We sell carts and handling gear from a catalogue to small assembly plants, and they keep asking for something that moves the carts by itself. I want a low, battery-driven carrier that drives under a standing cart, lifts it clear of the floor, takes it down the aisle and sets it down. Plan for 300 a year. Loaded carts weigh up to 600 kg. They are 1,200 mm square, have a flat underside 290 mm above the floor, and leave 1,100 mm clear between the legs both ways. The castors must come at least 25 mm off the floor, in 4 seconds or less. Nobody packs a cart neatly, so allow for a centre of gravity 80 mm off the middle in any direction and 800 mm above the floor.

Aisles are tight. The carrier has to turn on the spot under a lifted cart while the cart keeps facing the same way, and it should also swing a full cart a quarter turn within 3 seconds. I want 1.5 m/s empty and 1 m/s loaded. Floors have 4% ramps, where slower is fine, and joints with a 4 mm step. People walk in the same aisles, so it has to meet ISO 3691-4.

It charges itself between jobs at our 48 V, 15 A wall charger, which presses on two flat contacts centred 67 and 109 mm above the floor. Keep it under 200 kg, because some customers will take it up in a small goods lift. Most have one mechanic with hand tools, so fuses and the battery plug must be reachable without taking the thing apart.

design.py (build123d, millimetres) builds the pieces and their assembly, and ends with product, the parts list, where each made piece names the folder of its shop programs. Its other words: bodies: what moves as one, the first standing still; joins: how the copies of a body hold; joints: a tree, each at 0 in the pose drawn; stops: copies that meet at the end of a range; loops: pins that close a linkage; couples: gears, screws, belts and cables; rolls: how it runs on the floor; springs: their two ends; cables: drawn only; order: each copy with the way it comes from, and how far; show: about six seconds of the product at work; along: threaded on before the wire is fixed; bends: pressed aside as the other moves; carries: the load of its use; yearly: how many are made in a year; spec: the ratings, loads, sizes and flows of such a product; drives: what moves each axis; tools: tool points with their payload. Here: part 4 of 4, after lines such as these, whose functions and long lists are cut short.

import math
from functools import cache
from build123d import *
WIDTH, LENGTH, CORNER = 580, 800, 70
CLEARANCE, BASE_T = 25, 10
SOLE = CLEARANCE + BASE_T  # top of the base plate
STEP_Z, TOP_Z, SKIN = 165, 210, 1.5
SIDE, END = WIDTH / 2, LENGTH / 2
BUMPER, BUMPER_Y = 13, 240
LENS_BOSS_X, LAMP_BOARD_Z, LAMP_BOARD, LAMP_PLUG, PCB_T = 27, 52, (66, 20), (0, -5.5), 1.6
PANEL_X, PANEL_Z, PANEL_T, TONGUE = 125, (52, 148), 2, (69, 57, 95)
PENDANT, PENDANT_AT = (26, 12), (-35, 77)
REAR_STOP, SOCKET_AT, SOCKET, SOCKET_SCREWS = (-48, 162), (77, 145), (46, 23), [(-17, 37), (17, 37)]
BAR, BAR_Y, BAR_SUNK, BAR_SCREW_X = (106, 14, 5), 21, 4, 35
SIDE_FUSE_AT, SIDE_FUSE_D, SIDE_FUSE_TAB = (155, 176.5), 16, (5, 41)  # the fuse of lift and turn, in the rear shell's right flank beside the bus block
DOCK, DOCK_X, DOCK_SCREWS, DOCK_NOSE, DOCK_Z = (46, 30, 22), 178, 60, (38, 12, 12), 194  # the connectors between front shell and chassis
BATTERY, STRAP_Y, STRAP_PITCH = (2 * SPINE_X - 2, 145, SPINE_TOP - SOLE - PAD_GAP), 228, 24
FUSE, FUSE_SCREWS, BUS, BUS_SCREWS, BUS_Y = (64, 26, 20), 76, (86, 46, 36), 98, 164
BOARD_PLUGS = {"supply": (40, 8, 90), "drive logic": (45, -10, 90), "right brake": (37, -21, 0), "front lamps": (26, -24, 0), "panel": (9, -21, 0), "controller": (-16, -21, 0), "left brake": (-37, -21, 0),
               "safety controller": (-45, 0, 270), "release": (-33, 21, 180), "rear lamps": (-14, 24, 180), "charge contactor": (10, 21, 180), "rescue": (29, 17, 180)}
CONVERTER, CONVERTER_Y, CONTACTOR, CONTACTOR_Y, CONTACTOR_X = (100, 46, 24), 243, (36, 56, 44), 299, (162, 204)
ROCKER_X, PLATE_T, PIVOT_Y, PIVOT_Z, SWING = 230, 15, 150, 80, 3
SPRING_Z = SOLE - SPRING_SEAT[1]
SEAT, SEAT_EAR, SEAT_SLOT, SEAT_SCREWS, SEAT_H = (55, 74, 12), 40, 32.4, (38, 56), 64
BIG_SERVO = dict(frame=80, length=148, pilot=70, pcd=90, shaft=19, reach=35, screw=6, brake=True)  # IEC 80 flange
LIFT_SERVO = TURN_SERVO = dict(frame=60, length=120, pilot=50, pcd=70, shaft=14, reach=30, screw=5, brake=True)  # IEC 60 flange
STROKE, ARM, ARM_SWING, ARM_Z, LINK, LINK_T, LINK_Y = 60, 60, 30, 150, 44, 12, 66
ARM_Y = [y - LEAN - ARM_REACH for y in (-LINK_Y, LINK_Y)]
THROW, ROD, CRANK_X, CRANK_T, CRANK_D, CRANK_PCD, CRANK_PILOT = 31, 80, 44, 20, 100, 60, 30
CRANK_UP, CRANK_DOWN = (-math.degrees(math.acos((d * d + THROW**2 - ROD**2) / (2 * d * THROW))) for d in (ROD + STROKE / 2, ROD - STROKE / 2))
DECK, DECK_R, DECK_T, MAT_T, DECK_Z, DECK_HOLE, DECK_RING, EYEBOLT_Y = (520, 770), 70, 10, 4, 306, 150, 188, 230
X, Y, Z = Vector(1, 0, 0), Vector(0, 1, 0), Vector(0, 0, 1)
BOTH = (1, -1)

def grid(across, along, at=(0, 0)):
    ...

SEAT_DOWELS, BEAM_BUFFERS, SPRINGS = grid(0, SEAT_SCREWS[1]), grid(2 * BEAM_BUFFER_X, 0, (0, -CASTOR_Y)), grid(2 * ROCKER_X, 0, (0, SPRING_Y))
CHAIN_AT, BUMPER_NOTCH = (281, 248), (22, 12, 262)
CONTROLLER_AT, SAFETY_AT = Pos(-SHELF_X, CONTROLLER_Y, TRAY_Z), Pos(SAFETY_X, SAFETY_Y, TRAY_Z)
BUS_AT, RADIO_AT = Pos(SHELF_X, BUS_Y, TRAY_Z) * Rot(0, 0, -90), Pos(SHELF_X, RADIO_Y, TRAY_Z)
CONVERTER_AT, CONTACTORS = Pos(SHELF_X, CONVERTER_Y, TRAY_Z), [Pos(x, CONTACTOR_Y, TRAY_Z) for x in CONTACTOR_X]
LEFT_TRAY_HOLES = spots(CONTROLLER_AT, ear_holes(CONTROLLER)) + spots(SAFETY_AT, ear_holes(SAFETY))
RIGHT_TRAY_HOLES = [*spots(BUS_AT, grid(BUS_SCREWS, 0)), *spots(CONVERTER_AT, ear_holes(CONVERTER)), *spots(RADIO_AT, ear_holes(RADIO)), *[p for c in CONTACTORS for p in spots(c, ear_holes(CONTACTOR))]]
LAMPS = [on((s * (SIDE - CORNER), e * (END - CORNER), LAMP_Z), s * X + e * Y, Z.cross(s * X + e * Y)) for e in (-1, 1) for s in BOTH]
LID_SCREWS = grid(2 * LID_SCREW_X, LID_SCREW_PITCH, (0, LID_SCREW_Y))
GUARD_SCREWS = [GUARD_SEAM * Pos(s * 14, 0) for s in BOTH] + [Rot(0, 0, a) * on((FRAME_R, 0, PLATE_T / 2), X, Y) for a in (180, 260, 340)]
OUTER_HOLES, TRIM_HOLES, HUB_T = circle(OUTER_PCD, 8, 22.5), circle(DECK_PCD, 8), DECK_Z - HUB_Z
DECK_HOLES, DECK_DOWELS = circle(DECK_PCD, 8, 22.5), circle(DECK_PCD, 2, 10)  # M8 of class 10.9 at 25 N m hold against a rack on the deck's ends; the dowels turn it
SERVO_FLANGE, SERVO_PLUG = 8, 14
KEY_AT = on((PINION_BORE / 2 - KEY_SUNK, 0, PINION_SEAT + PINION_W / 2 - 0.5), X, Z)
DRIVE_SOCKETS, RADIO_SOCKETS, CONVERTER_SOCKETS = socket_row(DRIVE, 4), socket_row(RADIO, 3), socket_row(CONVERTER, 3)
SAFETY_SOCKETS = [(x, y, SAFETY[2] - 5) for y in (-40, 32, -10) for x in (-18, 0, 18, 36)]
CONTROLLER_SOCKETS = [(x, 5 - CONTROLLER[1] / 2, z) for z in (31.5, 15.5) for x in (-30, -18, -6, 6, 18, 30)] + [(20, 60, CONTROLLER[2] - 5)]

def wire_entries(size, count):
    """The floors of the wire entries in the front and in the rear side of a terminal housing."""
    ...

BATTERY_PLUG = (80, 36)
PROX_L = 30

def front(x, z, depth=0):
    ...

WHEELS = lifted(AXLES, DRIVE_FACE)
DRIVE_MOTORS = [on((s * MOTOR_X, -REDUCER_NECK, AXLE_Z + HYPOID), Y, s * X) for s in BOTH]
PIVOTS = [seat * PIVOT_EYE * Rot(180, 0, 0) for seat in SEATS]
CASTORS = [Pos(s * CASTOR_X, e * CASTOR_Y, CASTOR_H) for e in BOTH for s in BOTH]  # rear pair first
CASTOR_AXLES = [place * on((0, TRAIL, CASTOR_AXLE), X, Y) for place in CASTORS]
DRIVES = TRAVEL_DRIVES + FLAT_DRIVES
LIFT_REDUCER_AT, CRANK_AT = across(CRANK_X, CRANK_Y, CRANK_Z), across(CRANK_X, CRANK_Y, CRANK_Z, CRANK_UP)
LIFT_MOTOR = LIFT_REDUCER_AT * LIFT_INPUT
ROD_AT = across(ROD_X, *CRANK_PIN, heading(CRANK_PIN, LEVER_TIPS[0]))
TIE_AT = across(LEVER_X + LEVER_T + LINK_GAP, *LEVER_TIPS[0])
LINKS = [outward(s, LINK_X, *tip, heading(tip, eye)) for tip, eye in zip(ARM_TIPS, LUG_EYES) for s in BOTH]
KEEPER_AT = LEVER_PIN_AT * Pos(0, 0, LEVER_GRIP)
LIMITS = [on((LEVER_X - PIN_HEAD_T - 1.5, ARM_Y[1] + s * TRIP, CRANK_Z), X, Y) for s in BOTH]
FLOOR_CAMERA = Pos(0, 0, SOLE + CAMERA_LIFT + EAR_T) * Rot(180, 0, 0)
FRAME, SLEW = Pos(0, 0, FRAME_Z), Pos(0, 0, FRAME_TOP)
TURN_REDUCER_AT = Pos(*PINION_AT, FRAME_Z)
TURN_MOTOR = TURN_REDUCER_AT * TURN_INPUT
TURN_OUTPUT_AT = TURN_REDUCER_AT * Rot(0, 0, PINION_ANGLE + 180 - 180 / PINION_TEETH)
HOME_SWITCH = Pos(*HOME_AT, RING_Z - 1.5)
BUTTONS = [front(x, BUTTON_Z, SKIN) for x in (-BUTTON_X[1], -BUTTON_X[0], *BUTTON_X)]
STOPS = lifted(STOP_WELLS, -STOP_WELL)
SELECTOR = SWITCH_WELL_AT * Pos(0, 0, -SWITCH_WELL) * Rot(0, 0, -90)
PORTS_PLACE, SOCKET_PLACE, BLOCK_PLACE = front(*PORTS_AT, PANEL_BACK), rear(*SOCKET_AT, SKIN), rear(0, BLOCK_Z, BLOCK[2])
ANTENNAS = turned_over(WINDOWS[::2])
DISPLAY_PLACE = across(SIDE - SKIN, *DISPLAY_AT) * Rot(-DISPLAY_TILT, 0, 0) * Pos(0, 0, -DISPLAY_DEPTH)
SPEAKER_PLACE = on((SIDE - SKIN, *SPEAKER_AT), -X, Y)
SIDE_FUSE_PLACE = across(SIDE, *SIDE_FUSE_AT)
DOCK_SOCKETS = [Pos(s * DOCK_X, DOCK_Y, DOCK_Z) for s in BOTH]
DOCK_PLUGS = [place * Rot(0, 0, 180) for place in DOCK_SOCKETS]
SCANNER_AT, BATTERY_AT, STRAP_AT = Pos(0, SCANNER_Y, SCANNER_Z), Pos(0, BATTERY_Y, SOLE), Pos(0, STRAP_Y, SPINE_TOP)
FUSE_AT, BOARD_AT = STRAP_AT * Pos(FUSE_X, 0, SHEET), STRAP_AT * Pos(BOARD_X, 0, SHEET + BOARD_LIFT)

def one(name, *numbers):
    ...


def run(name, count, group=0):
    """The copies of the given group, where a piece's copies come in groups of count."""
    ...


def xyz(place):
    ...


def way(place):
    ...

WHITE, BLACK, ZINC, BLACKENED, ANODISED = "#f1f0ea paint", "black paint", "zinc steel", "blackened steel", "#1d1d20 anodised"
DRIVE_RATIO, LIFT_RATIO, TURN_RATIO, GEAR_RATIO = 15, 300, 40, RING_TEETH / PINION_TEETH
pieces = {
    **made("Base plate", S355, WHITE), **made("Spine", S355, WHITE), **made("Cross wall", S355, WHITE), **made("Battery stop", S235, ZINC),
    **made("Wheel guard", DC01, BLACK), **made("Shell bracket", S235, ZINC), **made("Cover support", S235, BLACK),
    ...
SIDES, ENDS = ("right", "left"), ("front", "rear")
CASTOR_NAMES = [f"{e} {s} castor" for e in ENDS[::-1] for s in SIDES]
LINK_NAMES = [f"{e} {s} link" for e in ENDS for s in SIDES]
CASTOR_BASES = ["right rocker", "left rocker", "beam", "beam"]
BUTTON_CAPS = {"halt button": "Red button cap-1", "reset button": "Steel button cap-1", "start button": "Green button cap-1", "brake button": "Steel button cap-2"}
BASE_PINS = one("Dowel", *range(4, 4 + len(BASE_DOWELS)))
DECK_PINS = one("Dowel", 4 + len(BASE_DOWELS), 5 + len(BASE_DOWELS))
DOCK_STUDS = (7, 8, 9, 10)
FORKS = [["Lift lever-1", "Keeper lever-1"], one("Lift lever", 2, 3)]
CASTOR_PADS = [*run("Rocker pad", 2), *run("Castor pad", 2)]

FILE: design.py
castor_top = lambda k: [CASTOR_PADS[k], *one("Castor plate", k + 1), *run("Castor screw", 4, k)]
rocker_clips = lambda k: [*one("Large cable clip", k + 1), *one("Small cable clip", k + 1)]
drive_reducer = lambda k: one(f"{SIDES[k].title()} drive reducer")

bodies = {
    "chassis": one("Base plate"),
    **{f"{s} rocker": [*one("Rocker arm", k + 1), *one("Pivot boss", k + 1), *one("Pivot bush", k + 1), *castor_top(k), *rocker_clips(k), *run("Clip screw", 2, k),
                       *drive_reducer(k), *run("Reducer screw", 8, k), *one("Drive motor", k + 1), *run("Drive motor screw", 4, k)] for k, s in enumerate(SIDES)},
    **{f"{s} wheel": [*one("Drive reducer output", k + 1), *one("Wheel hub", k + 1), *one("Tyre", k + 1), *run("Wheel screw", 6, k)] for k, s in enumerate(SIDES)},
    **{f"{s} rotor": [*one("Drive motor rotor", k + 1), *one("Drive reducer input", k + 1)] for k, s in enumerate(SIDES)},
    "beam": ["Castor beam-1", "Pivot boss-3", "Pivot bush-3", *castor_top(2), *castor_top(3)],
    **{f"{n} fork": one("Castor fork", k + 1) for k, n in enumerate(CASTOR_NAMES)},
    **{f"{n} wheels": one("Castor wheels", k + 1) for k, n in enumerate(CASTOR_NAMES)},
    "lift rotor": ["Lift motor rotor-1", "Lift reducer input-1"],
    "crank": ["Lift reducer output-1", "Crank-1", "Crank pin-1", "Dowel-1", "Rod bearing ball-1", "Pivot circlip-4", *run("Crank screw", 5)],
    "rod": ["Connecting rod-1", "Rod bearing ring-1", "Link bush-11"],
    "front arms": ["Arm tube-1", *run("Lift arm", 2), *FORKS[0], *run("Arm bush", 2), *run("Link pin", 2), "Lever pin-1", "Pin keeper-1", *run("Keeper screw", 2), *run("Link circlip", 2)],
    "rear arms": ["Arm tube-2", *run("Lift arm", 2, 1), *FORKS[1], *run("Arm bush", 2, 1), *run("Link pin", 2, 1), "Tie pin-1", *one("Link circlip", 3, 4, 9)],
    "tie": ["Tie bar-1", *run("Link bush", 2, 4)],
    **{n: [*one("Lift link", k + 1), *run("Link bush", 2, k)] for k, n in enumerate(LINK_NAMES)},
    "lift frame": ["Frame plate-1", *run("Frame lug", 4), *run("Link pin", 4, 1), *run("Link circlip", 4, 1), *run("Guide post", 2), *run("Stop washer", 2), *run("Top buffer", 2), *run("Post screw", 4), "Grommet-1",
                   "Gear guard-1", *run("Guard screw", 5), "Turn reducer-1", "Turn motor-1", *run("Servo screw", 4, 1), *run("Turn reducer screw", 4), "Slewing inner ring-1",
                   *run("Slewing screw", 8), *one("Dowel", 2, 3), "Proximity switch-3", "Switch nut-5", "Code camera-2", *run("Camera screw", 2, 1)],
    "turn rotor": ["Turn motor rotor-1", "Turn reducer input-1"],
    "pinion": ["Turn reducer output-1", "Pinion-1", "Pinion key-1", "Pinion washer-1", "Pinion screw-1"],
    "deck": ["Slewing gear ring-1", "Deck hub-1", *run("Hub screw", 8), "Deck plate-1", "Deck mat-1", *DECK_PINS, *run("Deck screw", len(DECK_HOLES)), "Deck ring-1", *run("Ring screw", len(TRIM_HOLES))],
    **{f"{e} stop": one("Stop button head", k + 1) for k, e in enumerate(ENDS)},
    **{name: [button_cap] for name, button_cap in BUTTON_CAPS.items()},
    "main switch": ["Main switch handle-1"],
}


def pairs(firsts, seconds, how):
    return [[a, b, how] for a, b in zip(firsts, seconds * len(firsts) if len(seconds) == 1 else seconds, strict=True)]


# Screws from M5 up go into metal with medium threadlocker, unless they have a lock nut; the joins leave it out
# All smaller screws go in dry: threadlocker would craze the acrylic, PC and ABS.
twice = lambda names: [n for n in names for _ in BOTH]
joins = [
    # MAG fillet welds
    *pairs([*run("Spine", 2), "Cross wall-1"], ["Base plate-1"], "weld"), *pairs(run("Spine", 2), ["Cross wall-1"], "weld"),
    *pairs(CASTOR_PADS, [*run("Rocker arm", 2), *twice(["Castor beam-1"])], "weld"), *pairs(run("Pivot boss", 3), [*run("Rocker arm", 2), "Castor beam-1"], "weld"),
    *pairs(run("Lift arm", 4), twice(run("Arm tube", 2)), "weld"), *pairs(FORKS[0] + FORKS[1], twice(run("Arm tube", 2)), "weld"), *pairs(run("Frame lug", 4), ["Frame plate-1"], "weld"),
    # TIG seams, ground flush, and capacitor-discharge studs
    *pairs(["Step plate-1", "Front top-1", *run("Weld stud", 6)], ["Front wall-1"], "weld"), *pairs(run("Riser", 2), ["Step plate-1"], "weld"), *pairs(run("Riser", 2), ["Front top-1"], "weld"),
    *pairs(["Rear top-1", "Display well-1", "Rear stop well-1", "Block carrier-1"], ["Rear wall-1"], "weld"), *pairs(["Front stop well-1", "Switch well-1"], ["Control panel-1"], "weld"),
    ["Lid ledge-1", "Rear top-1", "weld"], *pairs(one("Weld stud", *DOCK_STUDS), ["Front top-1"], "weld"),
    # Pressed in
    *pairs(run("Pivot bush", 3), run("Pivot boss", 3), "press"), *pairs(run("Pivot pin", 3), run("Pivot seat", 3), "press"),
    *pairs(run("Arm bush", 4), twice(run("Arm tube", 2)), "press"), *pairs(run("Guide bush", 4), twice(run("Guide pedestal", 2)), "press"),
    *pairs(run("Link bush", 11), [*twice([*run("Lift link", 4), "Tie bar-1"]), "Connecting rod-1"], "press"),
    *pairs(run("Link pin", 8), [*run("Lift arm", 4), *run("Frame lug", 4)], "press"), ["Tie pin-1", "Lift lever-2", "press"],
    *pairs(BASE_PINS, ["Base plate-1"], "press"), *pairs(DECK_PINS, ["Deck hub-1"], "press"), ["Pinion-1", "Turn reducer output-1", "press"],
    ["Crank pin-1", "Crank-1", "press"], ["Rod bearing ring-1", "Connecting rod-1", "press"],
    *pairs(run("Window nut", 8), ["Front wall-1"], "press"), *pairs(run("Window nut", 8, 1), ["Rear wall-1"], "press"), *pairs(run("Panel nut", 2), ["Control panel-1"], "press"),
    # Snapped in, moulded on, and bonded
    ["Pendant socket-1", "Control panel-1", "snap"],
    *pairs(run("Tyre", 2), run("Wheel hub", 2), "overmould"),  # cast onto the blasted and primed hub
    ["Deck mat-1", "Deck plate-1", "glue"], ["Display-1", "Display well-1", "glue"], *pairs(run("Bumper", 2), ["Base plate-1"], "glue"),
    *pairs(run("Lamp lens", 4), twice(["Front wall-1", "Rear wall-1"]), "glue"), *pairs(run("Antenna", 2), one("Radio window", 1, 3), "glue"),
    *pairs(run("Landing buffer", 2), run("Guide pedestal", 2), "glue"), *pairs(run("Battery pad", 3), [*twice(["Battery strap-1"]), "Battery stop-1"], "glue"),
]


def hinge(name, base, moves, at, axis, **more):
    return {"name": name, "type": "hinge", "on": base, "moves": moves, "at": xyz(at), "axis": xyz(axis), **more}


def slide(name, moves, at, axis, travel):
    return {"name": name, "type": "slide", "on": "chassis", "moves": moves, "at": xyz(at), "axis": xyz(axis), "range": travel}


joints = [
    *[hinge(f"{s} rocker", "chassis", f"{s} rocker", PIVOTS[k] * Pos(0, 0, SEAT[0] / 2), X, range=[-SWING, SWING], holds_by="load") for k, s in enumerate(SIDES)],
    hinge("beam", "chassis", "beam", PIVOTS[2] * Pos(0, 0, SEAT[0] / 2), Y, range=[-SWING, SWING], holds_by="load"),
    *[hinge(f"{s} wheel", f"{s} rocker", f"{s} wheel", WHEELS[k], X) for k, s in enumerate(SIDES)],
    *[hinge(f"{s} rotor", f"{s} rocker", f"{s} rotor", DRIVE_MOTORS[k], Y) for k, s in enumerate(SIDES)],
    *[hinge(f"{n} swivel", CASTOR_BASES[k], f"{n} fork", CASTORS[k] * Pos(0, 0, -15), Z) for k, n in enumerate(CASTOR_NAMES)],
    *[hinge(f"{n} wheels", f"{n} fork", f"{n} wheels", CASTOR_AXLES[k], X) for k, n in enumerate(CASTOR_NAMES)],
    slide("lift", "lift frame", FRAME, Z, [-STROKE, 0]),
    hinge("lift crank", "chassis", "crank", CRANK_AT, X, range=[round(CRANK_DOWN - CRANK_UP, 2), 0]),
    hinge("lift rotor", "chassis", "lift rotor", LIFT_MOTOR, X),
    hinge("rod", "crank", "rod", ROD_AT * Pos(0, 0, LINK_T / 2), X),
    *[hinge(f"{e} arms", "chassis", f"{e} arms", (0, y, ARM_Z), X) for e, y in zip(ENDS, ARM_Y)],
    hinge("tie", "front arms", "tie", TIE_AT * Pos(0, 0, LINK_T / 2), X),
    *[hinge(n, f"{ENDS[k // 2]} arms", n, LINKS[k] * Pos(0, 0, LINK_T / 2), X) for k, n in enumerate(LINK_NAMES)],
    hinge("deck", "lift frame", "deck", SLEW * Pos(0, 0, 16), Z),
    hinge("pinion", "lift frame", "pinion", TURN_REDUCER_AT, Z),
    hinge("turn rotor", "lift frame", "turn rotor", TURN_MOTOR, X),
    *[slide(f"{e} stop", f"{e} stop", place, way(place), [-4, 0]) for e, place in zip(ENDS, STOPS)],
    *[slide(name, name, place, way(place), [-2.5, 0]) for name, place in zip(BUTTON_CAPS, BUTTONS)],
    hinge("main switch", "chassis", "main switch", SELECTOR, way(SELECTOR), range=[0, 90]),
]
loops = [
    {"between": ["rod", "front arms"], "at": xyz(ROD_AT * Pos(ROD, 0, LINK_T / 2)), "axis": xyz(X)},
    {"between": ["tie", "rear arms"], "at": xyz(TIE_AT * Pos(2 * LINK_Y, 0, LINK_T / 2)), "axis": xyz(X)},
    *[{"between": [n, "lift frame"], "at": xyz(LINKS[k] * Pos(LINK, 0, LINK_T / 2)), "axis": xyz(X)} for k, n in enumerate(LINK_NAMES)],
]
couples = [
    *[{"follows": f"{s} rotor", "drive": f"{s} wheel", "ratio": DRIVE_RATIO * BOTH[k], "between": [f"Drive reducer input-{k + 1}", f"Drive reducer output-{k + 1}"], "unit": True} for k, s in enumerate(SIDES)],
    {"follows": "lift rotor", "drive": "lift crank", "ratio": -LIFT_RATIO, "between": ["Lift reducer input-1", "Lift reducer output-1"], "unit": True},
    {"follows": "pinion", "drive": "deck", "ratio": -GEAR_RATIO, "between": ["Pinion-1", "Slewing gear ring-1"]},
    {"follows": "turn rotor", "drive": "pinion", "ratio": TURN_RATIO, "between": ["Turn reducer input-1", "Turn reducer output-1"], "unit": True},
]
stops = [
    *[{"joint": j, "at": s * SWING, "between": [arm, f"Pivot seat-{k + 1}"]} for k, (j, arm) in enumerate(zip(CASTOR_BASES, [*run("Rocker arm", 2), "Castor beam-1"])) for s in BOTH],
    {"joint": "lift", "at": 0, "between": ["Top buffer-1", "Guide pedestal-1"]},
    {"joint": "lift", "at": -STROKE, "between": ["Frame plate-1", "Landing buffer-1"]},
]
# Rated torque is the motor's, times the ratio, times the gearing's efficiency; peak is at the drive's current limit; speeds are those of 3000 rpm.
# The lift's limit keeps the rod under 14 kN: it falls with the crank's lever, from 420 N m at mid-stroke to 126 at the top and 84 at the bottom. The deck's keeps the pinion under 60 N m.
# The travel drives' limit gives 1.85 m/s2 laden, short of the 1.95 that would rear a centred load.
# Duty: 1.9 m/s empty and 1.2 laden; ramps of 0.5 m/s2 and quick stops of 1.2; the load's centre within 100 of the deck's and 900 above the floor at most.
# Slopes to 5%, laden at 0.6 m/s with ramps of 0.25: downhill, the quick stop's 37 N m a wheel give 0.7 m/s2. Steps to 5 mm: from rest with the load centred, else rolling.
drives = [
    *[{"joint": f"{s} wheel", "by": [f"Drive motor-{k + 1}", f"Drive motor rotor-{k + 1}"], "rated": 33, "peak": 70, "speed": 1200, "brake": True} for k, s in enumerate(SIDES)],
    {"joint": "lift crank", "by": ["Lift motor-1", "Lift motor rotor-1"], "rated": 300, "peak": 420, "speed": 60, "brake": True},
    {"joint": "deck", "by": ["Turn motor-1", "Turn motor rotor-1"], "rated": 210, "peak": 290, "speed": 88, "brake": True},
]


# ---------------------------------------------------------------- order of assembly
def put(names, direction=Z, travel=60):
    return {"put": [names] if isinstance(names, str) else names, "from": xyz(Vector(direction).normalized()), "travel": travel}


def group(name, *steps):
    return {"group": name, "steps": list(steps)}


def first(*names):
    return {"put": list(names)}


def both_sides(right, left, travel=40, s=1):
    return [put(right, s * X, travel), put(left, -s * X, travel)]

def rocker_steps(k):
    n, out = k + 1, BOTH[k] * X
    return [
        group(f"{SIDES[k]} rocker", first(f"Rocker arm-{n}"), put(f"Rocker pad-{n}", -Z), put(f"Pivot boss-{n}", out), put(f"Pivot bush-{n}", out), *castor_steps(k), *pivot_steps(k),
              put([*drive_reducer(k), f"Drive reducer output-{n}", f"Drive reducer input-{n}"], -out), put(run("Reducer screw", 8, k), out),
              put([f"Drive motor-{n}", f"Drive motor rotor-{n}"], -Y), put(run("Drive motor screw", 4, k), -Y, 160), put(rocker_clips(k)), put(run("Clip screw", 2, k))),
        put(f"Rocker spring-{n}"), put(f"@{SIDES[k]} rocker", Z, 200), put(run("Seat screw", 4, k)),  # the screws draw the seat down its last 5 against the spring
    ]


def castor_steps(k):
    return [put([f"Castor {part}-{k + 1}" for part in ("plate", "fork", "wheels")], -Z), put(run("Castor screw", 4, k))]


def pivot_steps(k):
    axis = Vector(way(PIVOTS[k]))
    return [put(f"Pivot seat-{k + 1}", -Z, 80), put(run("Thrust washer", 2, k), Z, 90), put(f"Pivot pin-{k + 1}", -axis, 70), put(f"Pivot circlip-{k + 1}", axis, 15)]


def lead(names, *moves):
    """Put along several straight moves, given from the place outward."""
    return {"put": [names] if isinstance(names, str) else names, "path": [xyz(m) for m in moves]}


def arm_steps(k, *more):
    n = 2 * k
    return [
        group(f"{ENDS[k]} arms", first(f"Arm tube-{k + 1}"), *both_sides(f"Lift arm-{n + 1}", f"Lift arm-{n + 2}", 100), *[put(name, X) for name in FORKS[k]],
              *both_sides(f"Arm bush-{n + 1}", f"Arm bush-{n + 2}"), *both_sides(f"Link pin-{n + 1}", f"Link pin-{n + 2}", 34, -1), *more),
        put(f"@{ENDS[k]} arms", Z, 150), put(run("Arm shim", 2, k)), *both_sides(f"Stub shaft-{n + 1}", f"Stub shaft-{n + 2}"), *both_sides(run("Stub screw", 4, n), run("Stub screw", 4, n + 1)),
    ]


def link_steps(k):
    out = BOTH[k % 2] * X
    return [group(LINK_NAMES[k], first(f"Lift link-{k + 1}"), put(run("Link bush", 2, k), -out, 20)), lead(f"@{LINK_NAMES[k]}", 17.3 * out, 6 * Z, -300 * Y, 150 * Z),
            put(one("Link circlip", k + 1, k + 5), out, 10)]


def lamp_steps(k):
    inward = -Vector(way(LAMPS[k]))
    return [put(f"Lamp lens-{k + 1}", inward), put(f"Lamp board-{k + 1}", inward), put(run("Lamp screw", 2, k), inward)]


def stop_steps(k, out):
    return [put([f"Stop button-{k}", f"Stop button head-{k}"], out), put(f"Stop button nut-{k}", -out), put(f"Stop button contacts-{k}", -out)]


order = [
    first("Base plate-1"), put(run("Spine", 2)), put("Cross wall-1", Z, 160), put("Earthing screw-1", -Z, 15), put(BASE_PINS), put(run("Beam buffer", 2)),
    put(["Medium cable clip-1", *one("Small cable clip", 3, 4)], X, 20), put(one("Clip screw", 5, 6, 7), X, 20), put("Small cable clip-5"), put("Clip screw-8"),
    put(run("Camera pillar", 2)), put("Code camera-1"), put(run("Camera screw", 2)),
    put(one("Servo drive", 3, 4), Z, 160), put(run("Servo drive screw", 8, 1)),
    *both_sides("Servo drive-1", "Servo drive-2"), *both_sides(run("Servo drive screw", 4), run("Servo drive screw", 4, 1)),
    *[step for k in (0, 1) for step in (group(f"{ENDS[k]} pedestal", first(f"Guide pedestal-{k + 1}"), put(f"Guide bush-{2 * k + 1}", Z, 80), put(f"Guide bush-{2 * k + 2}"), put(f"Landing buffer-{k + 1}")), put(f"@{ENDS[k]} pedestal"))],
    put(run("Pedestal screw", 8), Z, 160),
    group("limit switches", first("Sensor bracket-1"), put(run("Proximity switch", 2), -X), *both_sides(one("Switch nut", 3, 4), one("Switch nut", 1, 2))),
    put("@limit switches"), put(run("Base screw", 2)),
    group("rod", first("Connecting rod-1"), put(["Rod bearing ring-1", "Rod bearing ball-1"], X), put("Link bush-11", X)),
    group("crank", first("Crank-1"), put("Crank pin-1", -X)),
    group("lift gearmotor", first("Lift reducer-1", "Lift reducer output-1", "Lift reducer input-1"), put(["Lift motor-1", "Lift motor rotor-1"], -X), put(run("Servo screw", 4), -X, 130),
          put("Dowel-1", X), put("@crank", X), put(run("Crank screw", 5), X), put("@rod", X), put("Pivot circlip-4", X, 10)),
    lead("@lift gearmotor", 10 * Z, 23 * X, 160 * Z), put(run("Foot screw", 6), -Z, 30),
    group("tie", first("Tie bar-1"), put(run("Link bush", 2, 4), -X)),
    *arm_steps(1, put("@tie", -Z), put("Tie pin-1", -X, 45), put("Link circlip-9", X, 10)), *arm_steps(0),
    lead("Lever pin-1", -48.7 * X, -12 * Y, -40 * X), lead("Pin keeper-1", -4 * KEEPER_AT.x_axis.direction, 6 * X, 20 * (Y - Z), 80 * X), put(run("Keeper screw", 2), X, 30),
    group("lift frame", first("Frame plate-1"), put(run("Frame lug", 4), -Z), *both_sides(one("Link pin", 5, 7), one("Link pin", 6, 8), 34, -1),
          put(run("Guide post", 2), -Z), put(run("Post screw", 2)),
          put(["Turn reducer-1", "Turn reducer output-1", "Turn reducer input-1"], -Z), put(run("Turn reducer screw", 4)),
          put(["Turn motor-1", "Turn motor rotor-1"], X), put(run("Servo screw", 4, 1), X, 110),
          put("Pinion key-1", way(TURN_OUTPUT_AT * KEY_AT), 10), put("Pinion-1"), put("Pinion washer-1"), put("Pinion screw-1"),
          put(one("Dowel", 2, 3)), put(["Slewing inner ring-1", "Slewing gear ring-1"]), put(run("Slewing screw", 8)),
          put("Proximity switch-3", -Z), put("Switch nut-5", -Z), put("Code camera-2"), put(run("Camera screw", 2, 1)), put("Grommet-1"),
          put("Gear guard-1"), *[put(f"Guard screw-{k + 1}", way(p), 15) for k, p in enumerate(GUARD_SCREWS)]),
    put("@lift frame", Z, 150), put(run("Top buffer", 2), -Z, 100), put(run("Stop washer", 2), -Z, 100), put(run("Post screw", 2, 1), -Z, 120),
    *[step for k in (3, 2, 1, 0) for step in link_steps(k)],
    *rocker_steps(0), *rocker_steps(1),
    group("beam", first("Castor beam-1"), put(run("Castor pad", 2), -Z), put("Pivot boss-3", -Y), put("Pivot bush-3", -Y), *castor_steps(2), *castor_steps(3), *pivot_steps(2)),
    put("@beam", Z, 200), put(run("Seat screw", 4, 2)),
    put(run("Wheel guard", 2), Z, 180), put(run("Shell bracket", 8)), put(run("Bracket screw", 8)),
    *[step for k in (0, 1) for step in (group(f"{SIDES[k]} wheel", first(f"Wheel hub-{k + 1}"), {"put": [f"Tyre-{k + 1}"], "in_place": "poured"}),
                                        put(f"@{SIDES[k]} wheel", BOTH[k] * X), put(run("Wheel screw", 6, k), BOTH[k] * X))],
    *[step for k in (0, 1) for step in (group(f"{SIDES[k]} support", first(f"Cover support-{k + 1}"), put(f"Dock socket-{k + 1}", -Z), put(run("Dock screw", 2, k), -Z)), put(f"@{SIDES[k]} support"))],
    put(["Right tray-1", "Left tray-1"]), *both_sides(run("Hanger screw", 6), run("Hanger screw", 6, 1), 20),
    put(["Controller-1", "Safety controller-1", "Bus block-1", "Radio-1", "Converter-1", *run("Contactor", 2)]), put(run("Tray screw", len(LEFT_TRAY_HOLES + RIGHT_TRAY_HOLES))),
    group("scanner", first("Scanner-1"), put("Scanner stand-1", -Z), put(run("Scanner screw", 4), -Z)), put("@scanner"), put(one("Base screw", 3, 4, 5, 6)),
    put("Battery-1", Y, 220), group("battery stop", first("Battery stop-1"), put("Battery pad-3", -Y)), put("@battery stop", Y), put(one("Bracket screw", 9, 10)),
    group("strap", first("Battery strap-1"), put(run("Battery pad", 2), -Z), put(["Main fuse-1", *run("Board standoff", 4)]), put(run("Fuse screw", 2)), put("Safety board-1"), put(run("Board screw", 4))),
    put("@strap"), put("Crank guard-1", Z, 140), put(run("Strap screw", 8)),
    # The chassis's harness is laid and plugged here, as far as the docks, with every socket in the open; the order lists no cable
    group("control panel", first("Control panel-1"), put(["Front stop well-1", "Switch well-1"], Y), put(run("Panel nut", 2), Y), *[put([f"Push button-{k + 1}", name], -Y) for k, name in enumerate(BUTTON_CAPS.values())],
          put(run("Push button nut", 4), Y), *stop_steps(1, -Y),
          put(["Main switch-1", "Main switch handle-1"], -Y), put("Main switch nut-1", Y), put("Main switch contacts-1", Y),
          put("Pendant socket-1", -Y), put("Service ports-1", Y), put(run("Socket screw", 5), -Y)),
    group("front shell", first("Front wall-1"), put(run("Weld stud", 2), Y), put(one("Weld stud", 3, 4, 5, 6), -X), put("Step plate-1"), put(run("Riser", 2)), put("Front top-1"), put(one("Weld stud", *DOCK_STUDS), -Z),
          put(run("Window nut", 8), Y), put(run("Dock plug", 2), -Z), put(one("Stud washer", *DOCK_STUDS), -Z), put(one("Stud nut", *DOCK_STUDS), -Z),
          put("@control panel", Y), put(run("Panel screw", 2), -Y), put(run("Stud washer", 2), Y), put(run("Stud nut", 2), Y),
          put("Speaker-1", -X), put(one("Stud washer", 3, 4, 5, 6), -X), put(one("Stud nut", 3, 4, 5, 6), -X),
          *lamp_steps(0), *lamp_steps(1), put(run("Radio window", 2), -Y), put(run("Window screw", 8), -Y), put("Antenna-1", Y)),
    group("charging block", first("Charging block-1"), put(run("Contact bar", 2), Y), put(run("Terminal sleeve", 4), -Y), put(run("Terminal washer", 4), -Y), put(run("Terminal screw", 4), -Y)),
    group("rear shell", first("Rear wall-1"), put("Display well-1", -X), put(["Rear stop well-1", "Block carrier-1"], -Y), put("Rear top-1"), put("Lid ledge-1", -Z, 10), put(run("Window nut", 8, 1), -Y), put("Display-1", -X), put("Side fuse-1", X), put("Side fuse nut-1", -X), *stop_steps(2, Y),
          put("Charge socket-1", -Y), put(one("Socket screw", 6, 7), Y), put("@charging block", Y), put(run("Block screw", 2), Y), put(run("Block nut", 2), -Y),
          *lamp_steps(2), *lamp_steps(3), put(run("Radio window", 2, 1), Y), put(run("Window screw", 8, 1), Y), put("Antenna-2", -Y)),
    put("@front shell", -Y, 420), put("@rear shell", Y, 420),
    *both_sides(one("Shell screw", 1, 3, 5, 7), one("Shell screw", 2, 4, 6, 8)), put(run("Shell screw", 4, 2)),
    # The front shell has plugged itself into the docks. The rear shell's leads are connected from above through the service opening, the battery's plug last
    put("Service lid-1"), put(run("Lid screw", len(LID_SCREWS))),
    put("Bumper-1", -Y, 180), put("Bumper-2", Y, 180),
    group("hub", first("Deck hub-1"), put(DECK_PINS)), put("@hub"), put(run("Hub screw", 8)),
    group("deck", first("Deck plate-1"), put("Deck mat-1")), put("@deck"), put(run("Deck screw", len(DECK_HOLES))), put("Deck ring-1"), put(run("Ring screw", len(TRIM_HOLES))),
]

# ---------------------------------------------------------------- harness
RED_CORE, BLACK_CORE, POWER, FEEDBACK = "red rubber", "black rubber", "#e8731a rubber", "#2f7d46 rubber"
SIGNAL, NETWORK, CHAIN_GRADE = "#3a3c40 rubber", "#1c2a44 rubber", "black rubber"


def at(place, *point):
    return (place * Pos(*point)).position


def cable(d, finish, *way, rides=("chassis", 0)):
    """Straight runs from plug to plug, bent at over three diameters. The given number of first points rides on a moving body."""
    points, through = [Vector(p) for p in way], []
    runs = [(b - a).normalized() for a, b in zip(points, points[1:])]
    for k, (point, u, v) in enumerate(zip(points, [runs[0], *runs], [*runs, runs[-1]])):
        tangent = 3.3 * d * math.tan(math.radians(u.get_angle(v)) / 2)
        for p, w in ((point - u * tangent, u), (point + v * tangent, v)):
            if not through or (p - Vector(*through[-1][1])).dot(w) > 1:
                through.append([rides[0] if k < rides[1] else "chassis", xyz(p), xyz(w)])
    through[-1][1] = xyz(points[-1])
    return {"d": d, "finish": finish, "through": through}


def drive_plug(k, socket, shift=0):
    """Drives: right, left, lift, turn. Sockets: supply, motor and brake, encoder and switches, bus."""
    return at(DRIVES[k] * Pos(shift, 0), *DRIVE_SOCKETS[socket])


def motor_plugs(place, size):
    return [at(place, (size["frame"] + SERVO_PLUG) / 2, y, 47 - size["length"]) for y in (-9, 9)]


def board_plug(name):
    """Inside the mouth of one of the board's plugs."""
    x, y, facing = BOARD_PLUGS[name]
    return at(BOARD_AT * Pos(x, y) * Rot(0, 0, facing), 0, -5, PCB_T + 3)


MOTOR_PLUGS = [motor_plugs(*m) for m in zip([*DRIVE_MOTORS, LIFT_MOTOR, TURN_MOTOR], [BIG_SERVO, BIG_SERVO, LIFT_SERVO, TURN_SERVO])]
FUSE_FRONT, FUSE_REAR = ([at(FUSE_AT, *p) for p in row] for row in wire_entries(FUSE, 2))
BUS_INNER, BUS_OUTER = ([at(BUS_AT, *p) for p in row] for row in wire_entries(BUS, 5))
BATTERY_MINUS, BATTERY_PLUS = (at(BATTERY_AT * Pos(*BATTERY_PLUG), x, -18, BATTERY[2] + 12) for x in (-8, 8))
BATTERY_DATA, BATTERY_ENABLE = (at(BATTERY_AT * Pos(*BATTERY_PLUG), x, 10, BATTERY[2] + 12) for x in (-15, 15))
POLES = [[at(place, x, 0, CONTACTOR[2] + 7) for x in (-10, 10)] for place in CONTACTORS]
COILS = [at(place, 10, 10 - CONTACTOR[1] / 2, CONTACTOR[2] - 6) for place in CONTACTORS]
PLUS_BAR, MINUS_BAR = ([at(BLOCK_PLACE, s * BAR_SCREW_X, y, -5) for s in BOTH] for y in (BAR_Y, -BAR_Y))
SOCKET_POLES = [at(SOCKET_PLACE, x, -SOCKET[1] / 2, -28) for x, _ in grid(19, 0)]
SIDE_FUSE_TABS = [at(SIDE_FUSE_PLACE, s * SIDE_FUSE_TAB[0], 0, -SIDE_FUSE_TAB[1]) for s in BOTH]
SAFETY_PLUG = [at(SAFETY_AT, *p) for p in SAFETY_SOCKETS]
CONTROLLER_PLUG, RADIO_PLUG, CONVERTER_PLUG = ([at(place, *p) for p in sockets] for place, sockets in ((CONTROLLER_AT, CONTROLLER_SOCKETS), (RADIO_AT, RADIO_SOCKETS), (CONVERTER_AT, CONVERTER_SOCKETS)))
LAMP_PLUGS = [[at(place * Pos(x, 0), *LAMP_PLUG, LAMP_BOARD_Z - PCB_T) for x in (-2.5, 2.5)] for place in LAMPS]
BUTTON_TAGS = [[at(place, x, 0, -37) for x in (-4.75, 4.75)] for place in BUTTONS]
SWITCH_ENTRY, STOP_TAGS = at(SELECTOR, 0, 16, -37), [at(place, 4.4, 6.65, -34) for place in STOPS]
SCANNER_PLUGS = [at(SCANNER_AT, x, 40, 30) for x in (-10, 10)]
SWITCH_TAILS = [at(place, 0, 0, -PROX_L) for place in (*LIMITS, HOME_SWITCH)]
RIGHT_PLUG, LEFT_PLUG, RIGHT_DOCK, LEFT_DOCK = ([at(place, 0, DOCK[1], 0) + s * x * X for x in (-16, -8, 0, 8, 16)] for place, s in zip(DOCK_PLUGS + DOCK_SOCKETS, 2 * BOTH))
BUMPER_TAILS = [Vector(SIDE, s * BUMPER_NOTCH[2], SOLE - BUMPER / 2) for s in (-1, 1)]

# Rails:
#   48 V battery: 20 Ah, 100 A peak, on 10 mm2 cores to the 60 A main fuse, which feeds both contactors and the converter's 5 A fuse.
#   The main switch opens the pack's own disconnect, so that its plug, the fuse and the contactors' studs are dead; the pack's trip acts before the fuse does.
#   48 V drives: through Contactor-1 to the bus block, which fuses each travel drive: 30 A on 4 mm2. Lift and turn, on 2.5 mm2, share the 20 A fuse in the rear shell's flank.
#   That fuse hangs on two 4 mm2 cores from the bus block. The main fuse guards the feeding one against a short. The lift and the turn never run together.
#   The travel drives are set to 42 A at most; the lift and the turn start only while those draw less than their rated 20 A.
#   48 V charging: 15 A from the contact bars through Contactor-2, which is shut only at the charger, or from the shrouded socket on its fused side.
#   With a flat battery or a blown main fuse, the hand charger on that socket feeds logic, lift and turn: the rack is set down, and the deck raised and turned off the lid.
#   24 V: 5 A from the converter, which the main switch enables, or from a hand-held battery on the rescue socket; 4 A drawn at most. The safety board fuses it and hands it
#   to both controllers and, along the bus cable, to the drives' logic and brake outputs, so that encoders and bus stay alive while Contactor-1 is open.
#   The leads of the battery, the contactors' poles, the charging contacts, the side fuse and the converter's input are single cores; every other cable has its return in it.
# Loads:
#   Right and left drive motor with brake (750 W, 20 A), and their encoders: Servo drive-1 and -2, a motor and an encoder cable each, clipped to the reducers.
#   Lift motor with brake (400 W, 11 A), its encoder and both limit switches: Servo drive-3.
#   Turn motor with brake (400 W, 11 A), its encoder and the deck's home switch: Servo drive-4, over spans from the frame to clips on the chassis, which follow the lift.
#   Both stop buttons, both bumpers, the scanner, both travel encoders and the lift's limit switches: the safety controller, each on two channels and a coded plug of its own.
#   Coil and mirror contact of Contactor-1, the brake release, and the quick-stop line and two torque-off channels that run along the bus to all four drives: the safety controller.
#   Lamps, push buttons and the coil of Contactor-2: the safety board, for the controllers.
#   Battery data (charge, cell temperature and faults), scanner data, both cameras, radio, service ports, display and speaker: the controller.
#   Every lead of the front shell ends in one of its two dock plugs, which mate as it slides on; it comes off alone, with no lead to undo.
# Stops (IEC 60204-1, category 1; ISO 3691-4):
#   A stop button or a bumper starts a quick stop, in which the motors brake all four axes; from top speed it takes 1.6 s. At standstill, if the speed leaves its ramp,
#   or after 1.8 s whatever happens, both torque-off channels and Contactor-1 drop, and the four spring brakes close.
#   Only the release of the reset button starts them again, and only if the mirror contact showed Contactor-1 open.
#   The scanner's warning field slows the vehicle. Its protective field makes the same quick stop, then takes the torque off and sets the brakes;
#   it needs no reset, and the vehicle goes on 2 s after the field is clear.
# Fields and speeds: the safety controller picks the scanner's field from the encoders and the limit switches, and stops a vehicle that is too fast for it.
#   Deck down, as wide as the vehicle: 2.1 m to 1.9 m/s, and 0.2 m to 0.3 m/s, which passes between a rack's legs. Deck not down, as wide as the rack: 1 m to 1.2 m/s, and 0.2 m to 0.3 m/s.
#   It turns on the spot to go back. It reverses only off a joint that it can't climb from rest, once a rear scanner watches,
#   and the last 300 into its charger, at 0.05 m/s: there it stops in 6, within the bumper's travel.
# Brake release: the brake button only asks the safety controller, on two opposite contacts. After 1 s of standstill, a new press drops Contactor-1 and turns on two safe outputs,
#   which lift the wheel brakes past the drives, so that the vehicle can be pushed clear with a stop latched or a bumper pressed. They drop when the button is let go,
#   above 0.3 m/s, after 30 s, or when another stop comes. A press while moving, a stuck contact or a short in the panel's lead lifts no brake.
cables = [
    # battery plus to the fuse
    cable(6, RED_CORE, BATTERY_PLUS, (88, 260, 188), (88, 248, 196), FUSE_REAR[1]),
    # battery minus to the bus block
    cable(6, BLACK_CORE, BATTERY_MINUS, (72, 248, 188), (155, 248, 188), (155, 199, 176.5), BUS_INNER[0]),
    # fuse to the drive contactor
    cable(6, RED_CORE, FUSE_FRONT[1], (88, 205, 196), (102, 194, 199.5), (152, 194, 199.5), POLES[0][0]),
    # drive contactor to the bus block
    cable(6, RED_CORE, POLES[0][1], (174, 257, 199.5), (242, 257, 176.5), (242, 199, 176.5), BUS_OUTER[0]),
    # fuse to the charge contactor
    cable(6, RED_CORE, FUSE_FRONT[0], (64, 189, 196), (175, 189, 196), (175, 230, 188), (194, 244, 199.5), POLES[1][0]),
    # upper contact bar to the charge contactor
    cable(6, RED_CORE, PLUS_BAR[1], (35, 340, 109), (35, 340, 199), (214, 340, 199.5), POLES[1][1]),
    # lower contact bar to the bus block
    cable(6, BLACK_CORE, MINUS_BAR[0], (-35, 360, 67), (-35, 360, 192), (140, 360, 192), (140, 337, 177), (140, 181.5, 176.5), BUS_INNER[1]),
    # charge socket plus to the fused side of the charge contactor
    cable(6, RED_CORE, SOCKET_POLES[0], (67.5, 370.5, 111), (117, 370, 111), (117, 328, 199), (194, 328, 199.5), POLES[1][0]),
    # charge socket minus to the lower bar
    cable(6, BLACK_CORE, SOCKET_POLES[1], (86.5, 370.5, 111), (117, 343, 111), (117, 343, 67), (35, 343, 67), MINUS_BAR[1]),
    # turn motor and brake
    cable(7, CHAIN_GRADE, MOTOR_PLUGS[3][1], (20, 160, 179), (-117.3, 166, 147.7), (-117.3, 98, 147.7), (-117.5, 75, 147.5), (-117, 75, 93), (-117, 168, 93), (14, 168, 93), drive_plug(3, 1), rides=("lift frame", 2)),
    # turn encoder
    cable(4, CHAIN_GRADE, MOTOR_PLUGS[3][0], (20, 160, 197), (-118.8, 166, 166.2), (-118.8, 98, 166.2), (-119, 84, 166), (-109, 84, 150), (-109, 84, 82), (-109, 168, 82), (-7.5, 168, 82), drive_plug(3, 2, -6), rides=("lift frame", 2)),
    # right drive motor and brake
    cable(9, POWER, MOTOR_PLUGS[0][0], (240, -162, 109), (240, -122, 152.7), (190.2, -45, 152.7), (190.2, 44, 152.7), (194, 166, 114), drive_plug(0, 1, -5), rides=("right rocker", 5)),
    # right drive encoder
    cable(4, FEEDBACK, MOTOR_PLUGS[0][1], (236.5, -145, 91), (236.5, -86, 150.2), (213.7, -50, 150.2), (213.7, 50, 150.2), (212, 133, 114), drive_plug(0, 2), rides=("right rocker", 5)),
    # left drive motor and brake
    cable(9, POWER, MOTOR_PLUGS[1][1], (-240, -162, 109), (-240, -122, 152.7), (-190.2, -45, 152.7), (-190.2, 20, 152.7), (-190.2, 45, 166), (-194, 138, 114), drive_plug(1, 1, 5), rides=("left rocker", 6)),
    # left drive encoder
    cable(4, FEEDBACK, MOTOR_PLUGS[1][0], (-236.5, -145, 91), (-236.5, -86, 150.2), (-213.7, -50, 150.2), (-213.7, 50, 150.2), (-214, 155, 114), drive_plug(1, 2, -6), rides=("left rocker", 5)),
    # supply of the right drive
    cable(9, BLACK_CORE, BUS_OUTER[4], (251, 129, 176.5), (251, 66, 187), (202, 66, 151), (202, 188, 114), drive_plug(0, 0)),
    # supply of the left drive
    cable(9, BLACK_CORE, BUS_INNER[2], (156, 164, 176.5), (137, 179, 202), (-204, 179, 200), (-204, 83, 200), (-204, 83, 148), (-204, 106, 114), drive_plug(1, 0)),
    # supply of the lift drive
    cable(7, BLACK_CORE, BUS_INNER[4], (139, 129, 176.5), (139, 175, 188), (67, 175, 188), (67, 175, 86), (67, 104, 86), (-50, 104, 86), (-50, 72, 93), (-50, -73, 93), drive_plug(2, 0)),
    # supply of the turn drive
    cable(7, BLACK_CORE, BUS_INNER[3], (162, 146.5, 176.5), (146, 160, 192), (105, 160, 192), (105, 160, 100), (41, 168, 100), drive_plug(3, 0)),
    # bus block to the fuse of lift and turn
    cable(4, RED_CORE, BUS_OUTER[2], (227, 164, 176.5), (240, 160, 176.5), SIDE_FUSE_TABS[0]),
    # fuse of lift and turn back to the bus block
    cable(4, RED_CORE, BUS_OUTER[3], (227, 146.5, 176.5), (240, 150, 176.5), SIDE_FUSE_TABS[1]),
    # lift motor and brake
    cable(7, POWER, MOTOR_PLUGS[2][1], (-69, -211, 135), (-69, -151, 135), (-69, -77, 89), (-50, -46, 89), drive_plug(2, 1)),
    # lift encoder
    cable(4, FEEDBACK, MOTOR_PLUGS[2][0], (-78, -193, 135), (-78, -139, 135), (-78, -139, 92), (-78, -23, 92), (-50, -23, 92), drive_plug(2, 2, -4.5)),
    # deck camera, through the frame plate
    cable(4, CHAIN_GRADE, at(SLEW, 0, -20, 15), (0, -36, 276), (0, -36, 196), (-118.8, -36.2, 166), (-118.8, -36.2, 133), (-119, -36, 112), (-119, 63, 112), (-168, 63, 112), (-168, 63, 164), CONTROLLER_PLUG[11], rides=("lift frame", 3)),
    # home switch of the deck
    cable(4, CHAIN_GRADE, SWITCH_TAILS[2], (-90, 48, 200), (-100.2, 125, 130), (-100.2, 125, 38.2), (-100.2, 160.5, 38.2), (-100, 174, 38), (-100, 174, 80), (-36, 174, 80), (-19.5, 168, 80), drive_plug(3, 2, 6), rides=("lift frame", 2)),
    # upper limit switch
    cable(3, SIGNAL, SWITCH_TAILS[0], (19, 50.5, 98), (19, 34, 91), (19, -10.5, 91), (-50, -10.5, 91), drive_plug(2, 2, 8)),
    # lower limit switch
    cable(3, SIGNAL, SWITCH_TAILS[1], (-20, -30.5, 98), (-20, -18, 81), (-50, -17.5, 81), drive_plug(2, 2, 1)),
    # converter plus, from the 5 A fuse
    cable(3, RED_CORE, FUSE_REAR[0], (64, 259, 196), (148, 259, 196), (148, 228, 196), (167.5, 228, 180), CONVERTER_PLUG[0] - 4 * X),
    # converter minus
    cable(3, BLACK_CORE, BUS_OUTER[1], (231, 181.5, 176.5), (231, 199, 187), (175.5, 228, 187), CONVERTER_PLUG[0] + 4 * X),
    # 24 V to the safety board
    cable(5, SIGNAL, CONVERTER_PLUG[2], (224.5, 228, 200), (174, 228, 200), (174, 271, 194), (39, 271, 193.5), (39, 236, 193.5), board_plug("supply")),
    # safety board to the safety controller: 24 V, reset, brake button and status
    cable(4, SIGNAL, board_plug("safety controller"), (-148, 228, 193.5), (-164, 228, 200), (-164, 290, 200), SAFETY_PLUG[3]),
    # safety board to the controller: 24 V, inputs and outputs
    cable(5, SIGNAL, board_plug("controller"), (-64, 173, 193.5), (-135, 173, 194), (-135, 94, 194), (-168, 94, 180), CONTROLLER_PLUG[5]),
    # drive contactor: coil and mirror contact
    cable(4, SIGNAL, COILS[0], (172, 262, 186.5), (136, 262, 200), (-140, 262, 200), (-140, 290, 200), (-182, 290, 200), SAFETY_PLUG[2]),
    # charge contactor coil
    cable(4, SIGNAL, COILS[1], (214, 265, 186.5), (179, 265, 187), (170, 277, 193), (-38, 277, 193.5), board_plug("charge contactor")),
    # quick stop and both channels of torque-off and brake, to the left drive
    cable(4, SIGNAL, SAFETY_PLUG[1], (-200, 290, 198), (-262, 290, 198), (-262, 290, 142), (-262, 167, 142), (-177, 167, 142), (-177, 167, 114), drive_plug(1, 2, 6)),
    # right encoder's sine and cosine, from its drive to the safety controller
    cable(4, FEEDBACK, drive_plug(0, 2, -8), (176, 141, 114), (176, 141, 142), (176, 104, 142), (146, 104, 142), (146, 104, 202), (146, 188, 202), (-182, 188, 202), (-182, 310, 202), SAFETY_PLUG[10]),
    # left encoder's sine and cosine, from its drive to the safety controller
    cable(4, FEEDBACK, drive_plug(1, 2), (-202, 161, 114), (-202, 161, 142), (-202, 140, 142), (-164, 102, 142), (-148, 102, 158), (-148, 262, 158), (-188, 262, 198), (-188, 310, 198), (-218, 310, 198), SAFETY_PLUG[8]),
    # both limit switches, from the lift drive to the safety controller
    cable(3, SIGNAL, drive_plug(2, 2, -9.5), (-50, -28, 76), (-112, -28, 76), (-112, 178, 76), (-112, 178, 194), (-160, 226, 194), (-160, 298, 194), (-188, 298, 194), (-200, 310, 194), SAFETY_PLUG[9]),
    # the two safe outputs that lift the wheel brakes, to the safety board
    cable(4, SIGNAL, SAFETY_PLUG[11], (-164, 310, 198), (-81, 310, 198), (-81, 280, 193.5), board_plug("release")),
    # right brake release
    cable(4, SIGNAL, board_plug("right brake"), (-11, 181, 193.5), (1, 181, 169), (110, 181, 169), (110, 165, 141), (177, 165, 141), (177, 154, 114), drive_plug(0, 1, 7)),
    # left brake release
    cable(4, SIGNAL, board_plug("left brake"), (-85, 173, 193.5), (-85, 173, 138), (-174, 138, 138), (-179, 126, 114), drive_plug(1, 1, -7)),
    # 24 V for the drives' logic, into the bus
    cable(4, SIGNAL, board_plug("drive logic"), (23, 218, 193.5), (23, 191, 186), (151, 191, 186), (151, 191, 153), (151, 103, 153), (180, 103, 153), (180, 112, 114), drive_plug(0, 3, -6)),
    # bus: right to turn drive
    cable(5, NETWORK, drive_plug(0, 3, 6), (180, 100, 114), (180, 64, 114), (180, 64, 79), (113, 64, 79), (113, 114, 79), (-35, 114, 79), (-35, 168, 85), drive_plug(3, 3, -6)),
    # bus: turn to lift drive
    cable(5, NETWORK, drive_plug(3, 3, 6), (-47, 168, 79), (-50, 152, 83), (-50, 3, 83), drive_plug(2, 3, -6)),
    # bus: lift to left drive
    cable(5, NETWORK, drive_plug(2, 3, 6), (-50, 15, 84), (-141, 15, 84), (-141, 88, 84), (-180, 88, 84), (-180, 182, 114), drive_plug(1, 3, -6)),
    # bus: left drive to the controller
    cable(4, NETWORK, drive_plug(1, 3, 6), (-180, 194, 114), (-180, 99, 138), (-180, 99, 164), CONTROLLER_PLUG[10]),
    # battery's data line
    cable(4, NETWORK, BATTERY_DATA, (-136, 308.5, 188), (-136, 99, 188), (-199, 99, 188), (-216, 99, 164), CONTROLLER_PLUG[7]),
    # floor camera
    cable(4, NETWORK, at(FLOOR_CAMERA, 0, 20, 12), (0, -36, 76), (-118, -36, 76), (-118, 66, 76), (-175, 66, 76), (-175, 66, 164), (-192, 79, 164), CONTROLLER_PLUG[9]),
    # scanner data
    cable(4, NETWORK, SCANNER_PLUGS[0], (-10, -269, 150), (-141, -269, 150), (-141, 92, 150), (-141, 92, 180), (-180, 92, 180), CONTROLLER_PLUG[4]),
    # service ports to the left dock plug
    cable(4, NETWORK, at(PORTS_PLACE, 18, 0, PANEL_T - 23), (53, -357, 78), (53, -357, 108), (53, -392, 123), (-56, -392, 123), (-56, -391, 150), (-252, -391, 150), (-252, -131, 148), (-252, -131, 176), (-212, -171, 176), (-194, -171, 194), LEFT_PLUG[4]),
    # service ports, from the dock to the controller
    cable(4, NETWORK, LEFT_DOCK[4], (-194, -86, 194), (-204, -60, 176), (-192, 20, 180), CONTROLLER_PLUG[3]),
    # radio, with its supply
    cable(4, NETWORK, RADIO_PLUG[2], (224.5, 336, 202), (209, 345, 202), (-211, 345, 202), (-211, 99, 202), (-228, 99, 180), CONTROLLER_PLUG[0]),
    # display
    cable(3, SIGNAL, at(DISPLAY_PLACE, 30, 0, -SKIN - 9), (232, 296, 161), (232, 276, 180), (140, 276, 180), (140, 298, 202), (-148, 298, 202), (-160, 298, 190), (-178, 280, 190), (-178, 270, 200), (-178, 246, 200), CONTROLLER_PLUG[12]),
    # speaker to the right dock plug
    cable(3, SIGNAL, at(SPEAKER_PLACE, 0, 0, 20), (252, -241, 96), (252, -131, 96), (252, -131, 174), (214, -169, 174), (194, -169, 194), RIGHT_PLUG[4]),
    # speaker, from the dock to the controller
    cable(3, SIGNAL, RIGHT_DOCK[4], (194, 172, 194), (194, 195, 188), (100, 195, 188), (86, 195, 202), (-154, 195, 202), (-154, 195, 162), (-154, 103, 162), (-170, 103, 172), (-192, 103, 172), (-204, 103, 180), CONTROLLER_PLUG[2]),
    # scanner supply, field choice and field outputs
    cable(5, SIGNAL, SCANNER_PLUGS[1], (10, -259, 150), (-25, -259, 160), (-70, -259, 172), (-128, -259, 172), (-146, -241, 172), (-146, -75, 172), (-218, -20, 200), (-218, 280, 200), SAFETY_PLUG[0]),
    # push buttons to the left dock plug
    cable(5, SIGNAL, BUTTON_TAGS[0][0], (-117, -338, 132), (-140, -338, 154), (-266, -338, 154), (-266, -118, 154), (-246, -118, 174), (-182, -182, 174), (-162, -182, 194), LEFT_PLUG[0]),
    # push buttons, from the dock to the safety board
    cable(5, SIGNAL, LEFT_DOCK[0], (-162, -81, 194), (-147, -67, 194), (-147, -37, 164), (-147, 201, 164), (-147, 201, 200), (-91, 201, 200), (-91, 177, 176), (-57, 177, 176), (-39, 177, 194), board_plug("panel")),
    # brake to start button
    cable(3, SIGNAL, BUTTON_TAGS[3][0], (107, -356, 132), (113, -336, 132), (87, -336, 132), BUTTON_TAGS[2][1]),
    # start to reset button
    cable(3, SIGNAL, BUTTON_TAGS[2][0], (77, -346, 132), (61, -346, 116), (61, -386, 116), (-61, -386, 116), (-61, -346, 116), (-77, -346, 132), BUTTON_TAGS[1][1]),
    # reset to halt button
    cable(3, SIGNAL, BUTTON_TAGS[1][0], (-87, -356, 132), (-81, -336, 132), (-107, -336, 132), BUTTON_TAGS[0][1]),
    # rescue socket to the left dock plug
    cable(4, SIGNAL, at(front(*PENDANT_AT, SKIN), 0, 0, -18), (-35, -363, 77), (-35, -363, 98), (-35, -375, 110), (-86, -375, 160), (-180, -375, 160), (-180, -265, 160), (-142, -227, 160), (-142, -193, 160), (-158, -193, 176), (-170, -181, 176), (-170, -163, 194), LEFT_PLUG[1]),
    # rescue socket, from the dock to the safety board
    cable(4, SIGNAL, LEFT_DOCK[1], (-170, -78, 194), (-141, -50, 194), (-141, -30, 183), (-141, 272, 183), (-45, 272, 183), (-19, 272, 193.5), board_plug("rescue")),
    # main switch to the right dock plug
    cable(3, SIGNAL, SWITCH_ENTRY, (138, -333.5, 94), (138, -333.5, 161.5), (138, -191, 161.5), (138, -191, 194), (162, -191, 194), RIGHT_PLUG[0]),
    # main switch's first pole, from the dock to the battery's disconnect
    cable(3, SIGNAL, RIGHT_DOCK[0], (162, -84, 194), (162, -76, 202), (162, 240, 202), (162, 254, 188), (108, 308, 188), BATTERY_ENABLE),
    # main switch's second pole, from the dock to the converter
    cable(3, SIGNAL, RIGHT_DOCK[1], (170, -84, 194), (170, -74, 184), (170, 232, 184), (182, 244, 184), (198, 228, 184), CONVERTER_PLUG[1]),
    # front stop button to the left dock plug
    cable(4, SIGNAL, STOP_TAGS[0], (-76, -342, 101), (-76, -342, 156), (-138, -279, 156), (-138, -235, 156), (-158, -235, 176), (-158, -217, 194), (-186, -217, 194), LEFT_PLUG[3]),
    # front stop button, from the dock to the safety controller
    cable(4, SIGNAL, LEFT_DOCK[3], (-186, -72, 194), (-234, -40, 194), (-234, 70, 194), (-244, 100, 192), (-244, 310, 192), (-234, 336, 198), (-218, 352, 198), SAFETY_PLUG[4]),
    # rear stop button
    cable(4, SIGNAL, STOP_TAGS[1], (-116, 344, 168.5), (-116, 354, 198), (-164, 352, 198), SAFETY_PLUG[7]),
    # front bumper
    cable(4, SIGNAL, BUMPER_TAILS[0], (280, -262, 28), (266, -262, 42), (248, -244, 42), (140, -244, 42), (140, -244, 152), (140, 384, 152), (140, 384, 198), (-200, 384, 198), (-200, 352, 198), SAFETY_PLUG[5]),
    # rear bumper
    cable(4, SIGNAL, BUMPER_TAILS[1], (270, 262, 28.5), (270, 262, 75), (173, 262, 75), (173, 262, 129), (173, 381, 129), (173, 381, 202), (-182, 381, 202), (-182, 350, 202), SAFETY_PLUG[6]),
    # front right lamp to the right dock plug
    cable(4, SIGNAL, LAMP_PLUGS[0][1], (246.5, -353, 53.5), (254, -353, 160), (254, -246, 160), (146, -246, 160), (146, -215, 160), (146, -196, 194), (186, -196, 194), RIGHT_PLUG[3]),
    # front lamps, from the dock to the safety board
    cable(4, SIGNAL, RIGHT_DOCK[3], (186, -74, 194), (140, -74, 194), (140, -74, 160), (140, 182, 160), (140, 182, 194), (-22, 182, 194), board_plug("front lamps")),
    # front left lamp
    cable(4, SIGNAL, LAMP_PLUGS[1][1], (-241, -354.5, 53.5), (-241, -378, 157), (-200, -394, 157), (200, -394, 157), (241, -378, 157), (241, -354.5, 53.5), LAMP_PLUGS[0][0]),
    # rear left lamp
    cable(4, SIGNAL, LAMP_PLUGS[3][1], (-247.5, 353.5, 53.5), (-261, 332, 54), (-261, 332, 193), (-62, 332, 193.5), board_plug("rear lamps")),
    # rear right lamp
    cable(4, SIGNAL, LAMP_PLUGS[2][1], (241.5, 355.5, 53.5), (241.5, 355, 82), (241.5, 383, 82), (110, 383, 82), (80, 376, 82), (-80, 376, 82), (-110, 383, 82), (-241.5, 383, 82), (-241.5, 355, 82), (-241.5, 355.5, 53.5), LAMP_PLUGS[3][0]),
    # front antenna to the right dock plug
    cable(2, BLACK_CORE, at(ANTENNAS[0], 0, 0, 1), (167, -388, 102), (167, -388, 162), (167, -267, 162), (142, -242, 162), (142, -232, 172), (178, -196, 172), (178, -174, 194), RIGHT_PLUG[2]),

    # front antenna, from the dock to the radio
    cable(2, BLACK_CORE, RIGHT_DOCK[2], (178, -88, 194), (178, -80, 202), (220, -38, 202), (220, 336, 202), (198, 336, 180), RADIO_PLUG[1]),
    # rear antenna
    cable(2, BLACK_CORE, at(ANTENNAS[1], 0, 0, 1), (167, 382, 102), (167, 382, 182), (167, 345, 182), (171.5, 336, 182), RADIO_PLUG[0]),
    # earthing chain, trailing on the floor
    cable(3, ZINC, (*CHAIN_AT, CLEARANCE - 2.7), (*CHAIN_AT, 1.6), (CHAIN_AT[0], CHAIN_AT[1] + 40, 1.6)),
]

PAYLOAD = 600
product = {
    "name": "Low-profile latent lifting AGV",
    "yearly": 300,
    "pieces": pieces, "bodies": bodies, "joins": joins, "joints": joints, "loops": loops, "couples": couples, "stops": stops, "drives": drives,
    "bends": [[buffer, "Castor beam-1"] for buffer in run("Beam buffer", 2)],
    "springs": [{"copy": f"Rocker spring-{k + 1}", "from": ["chassis", [*p, SPRING_Z]], "to": [f"{SIDES[k]} rocker", [*p, PIVOT_Z]]} for k, p in enumerate(SPRINGS)],
    "rolls": {"along": [0, -1, 0], "wheels": [[f"{s} wheel", f"Tyre-{k + 1}"] for k, s in enumerate(SIDES)] + [[f"{n} wheels", f"Castor wheels-{k + 1}"] for k, n in enumerate(CASTOR_NAMES)]},
    "tools": [{"on": "Deck plate-1", "at": [0, 0, DECK_Z + DECK_T + MAT_T], "payload_kg": PAYLOAD}],
    "carries": [{"on": ["Deck mat-1"], "newtons": round(9.81 * PAYLOAD)}],
    "cables": cables,
    "order": order,
    "show": [
        {"move": {"lift crank": round(CRANK_DOWN - CRANK_UP, 2)}, "seconds": 1.2},
        {"move": {"roll": 500}, "seconds": 1.3},
        {"move": {"lift crank": 0}, "seconds": 1.2},
        {"move": {"deck": 90}, "seconds": 1.2},
        {"move": {"roll": 0, "deck": 0}, "seconds": 1.5},
    ],
    "spec": {"size": [WIDTH + 2 * BUMPER, LENGTH + 2 * BUMPER, DECK_Z + DECK_T + MAT_T], "grams": 160000, "volts": 48,
             "work": [{"drive": "lift crank", "by": "motor", "out": "lift", "travel": STROKE, "newtons": round(9.81 * (PAYLOAD + 65)), "rated": 300000}]},
}
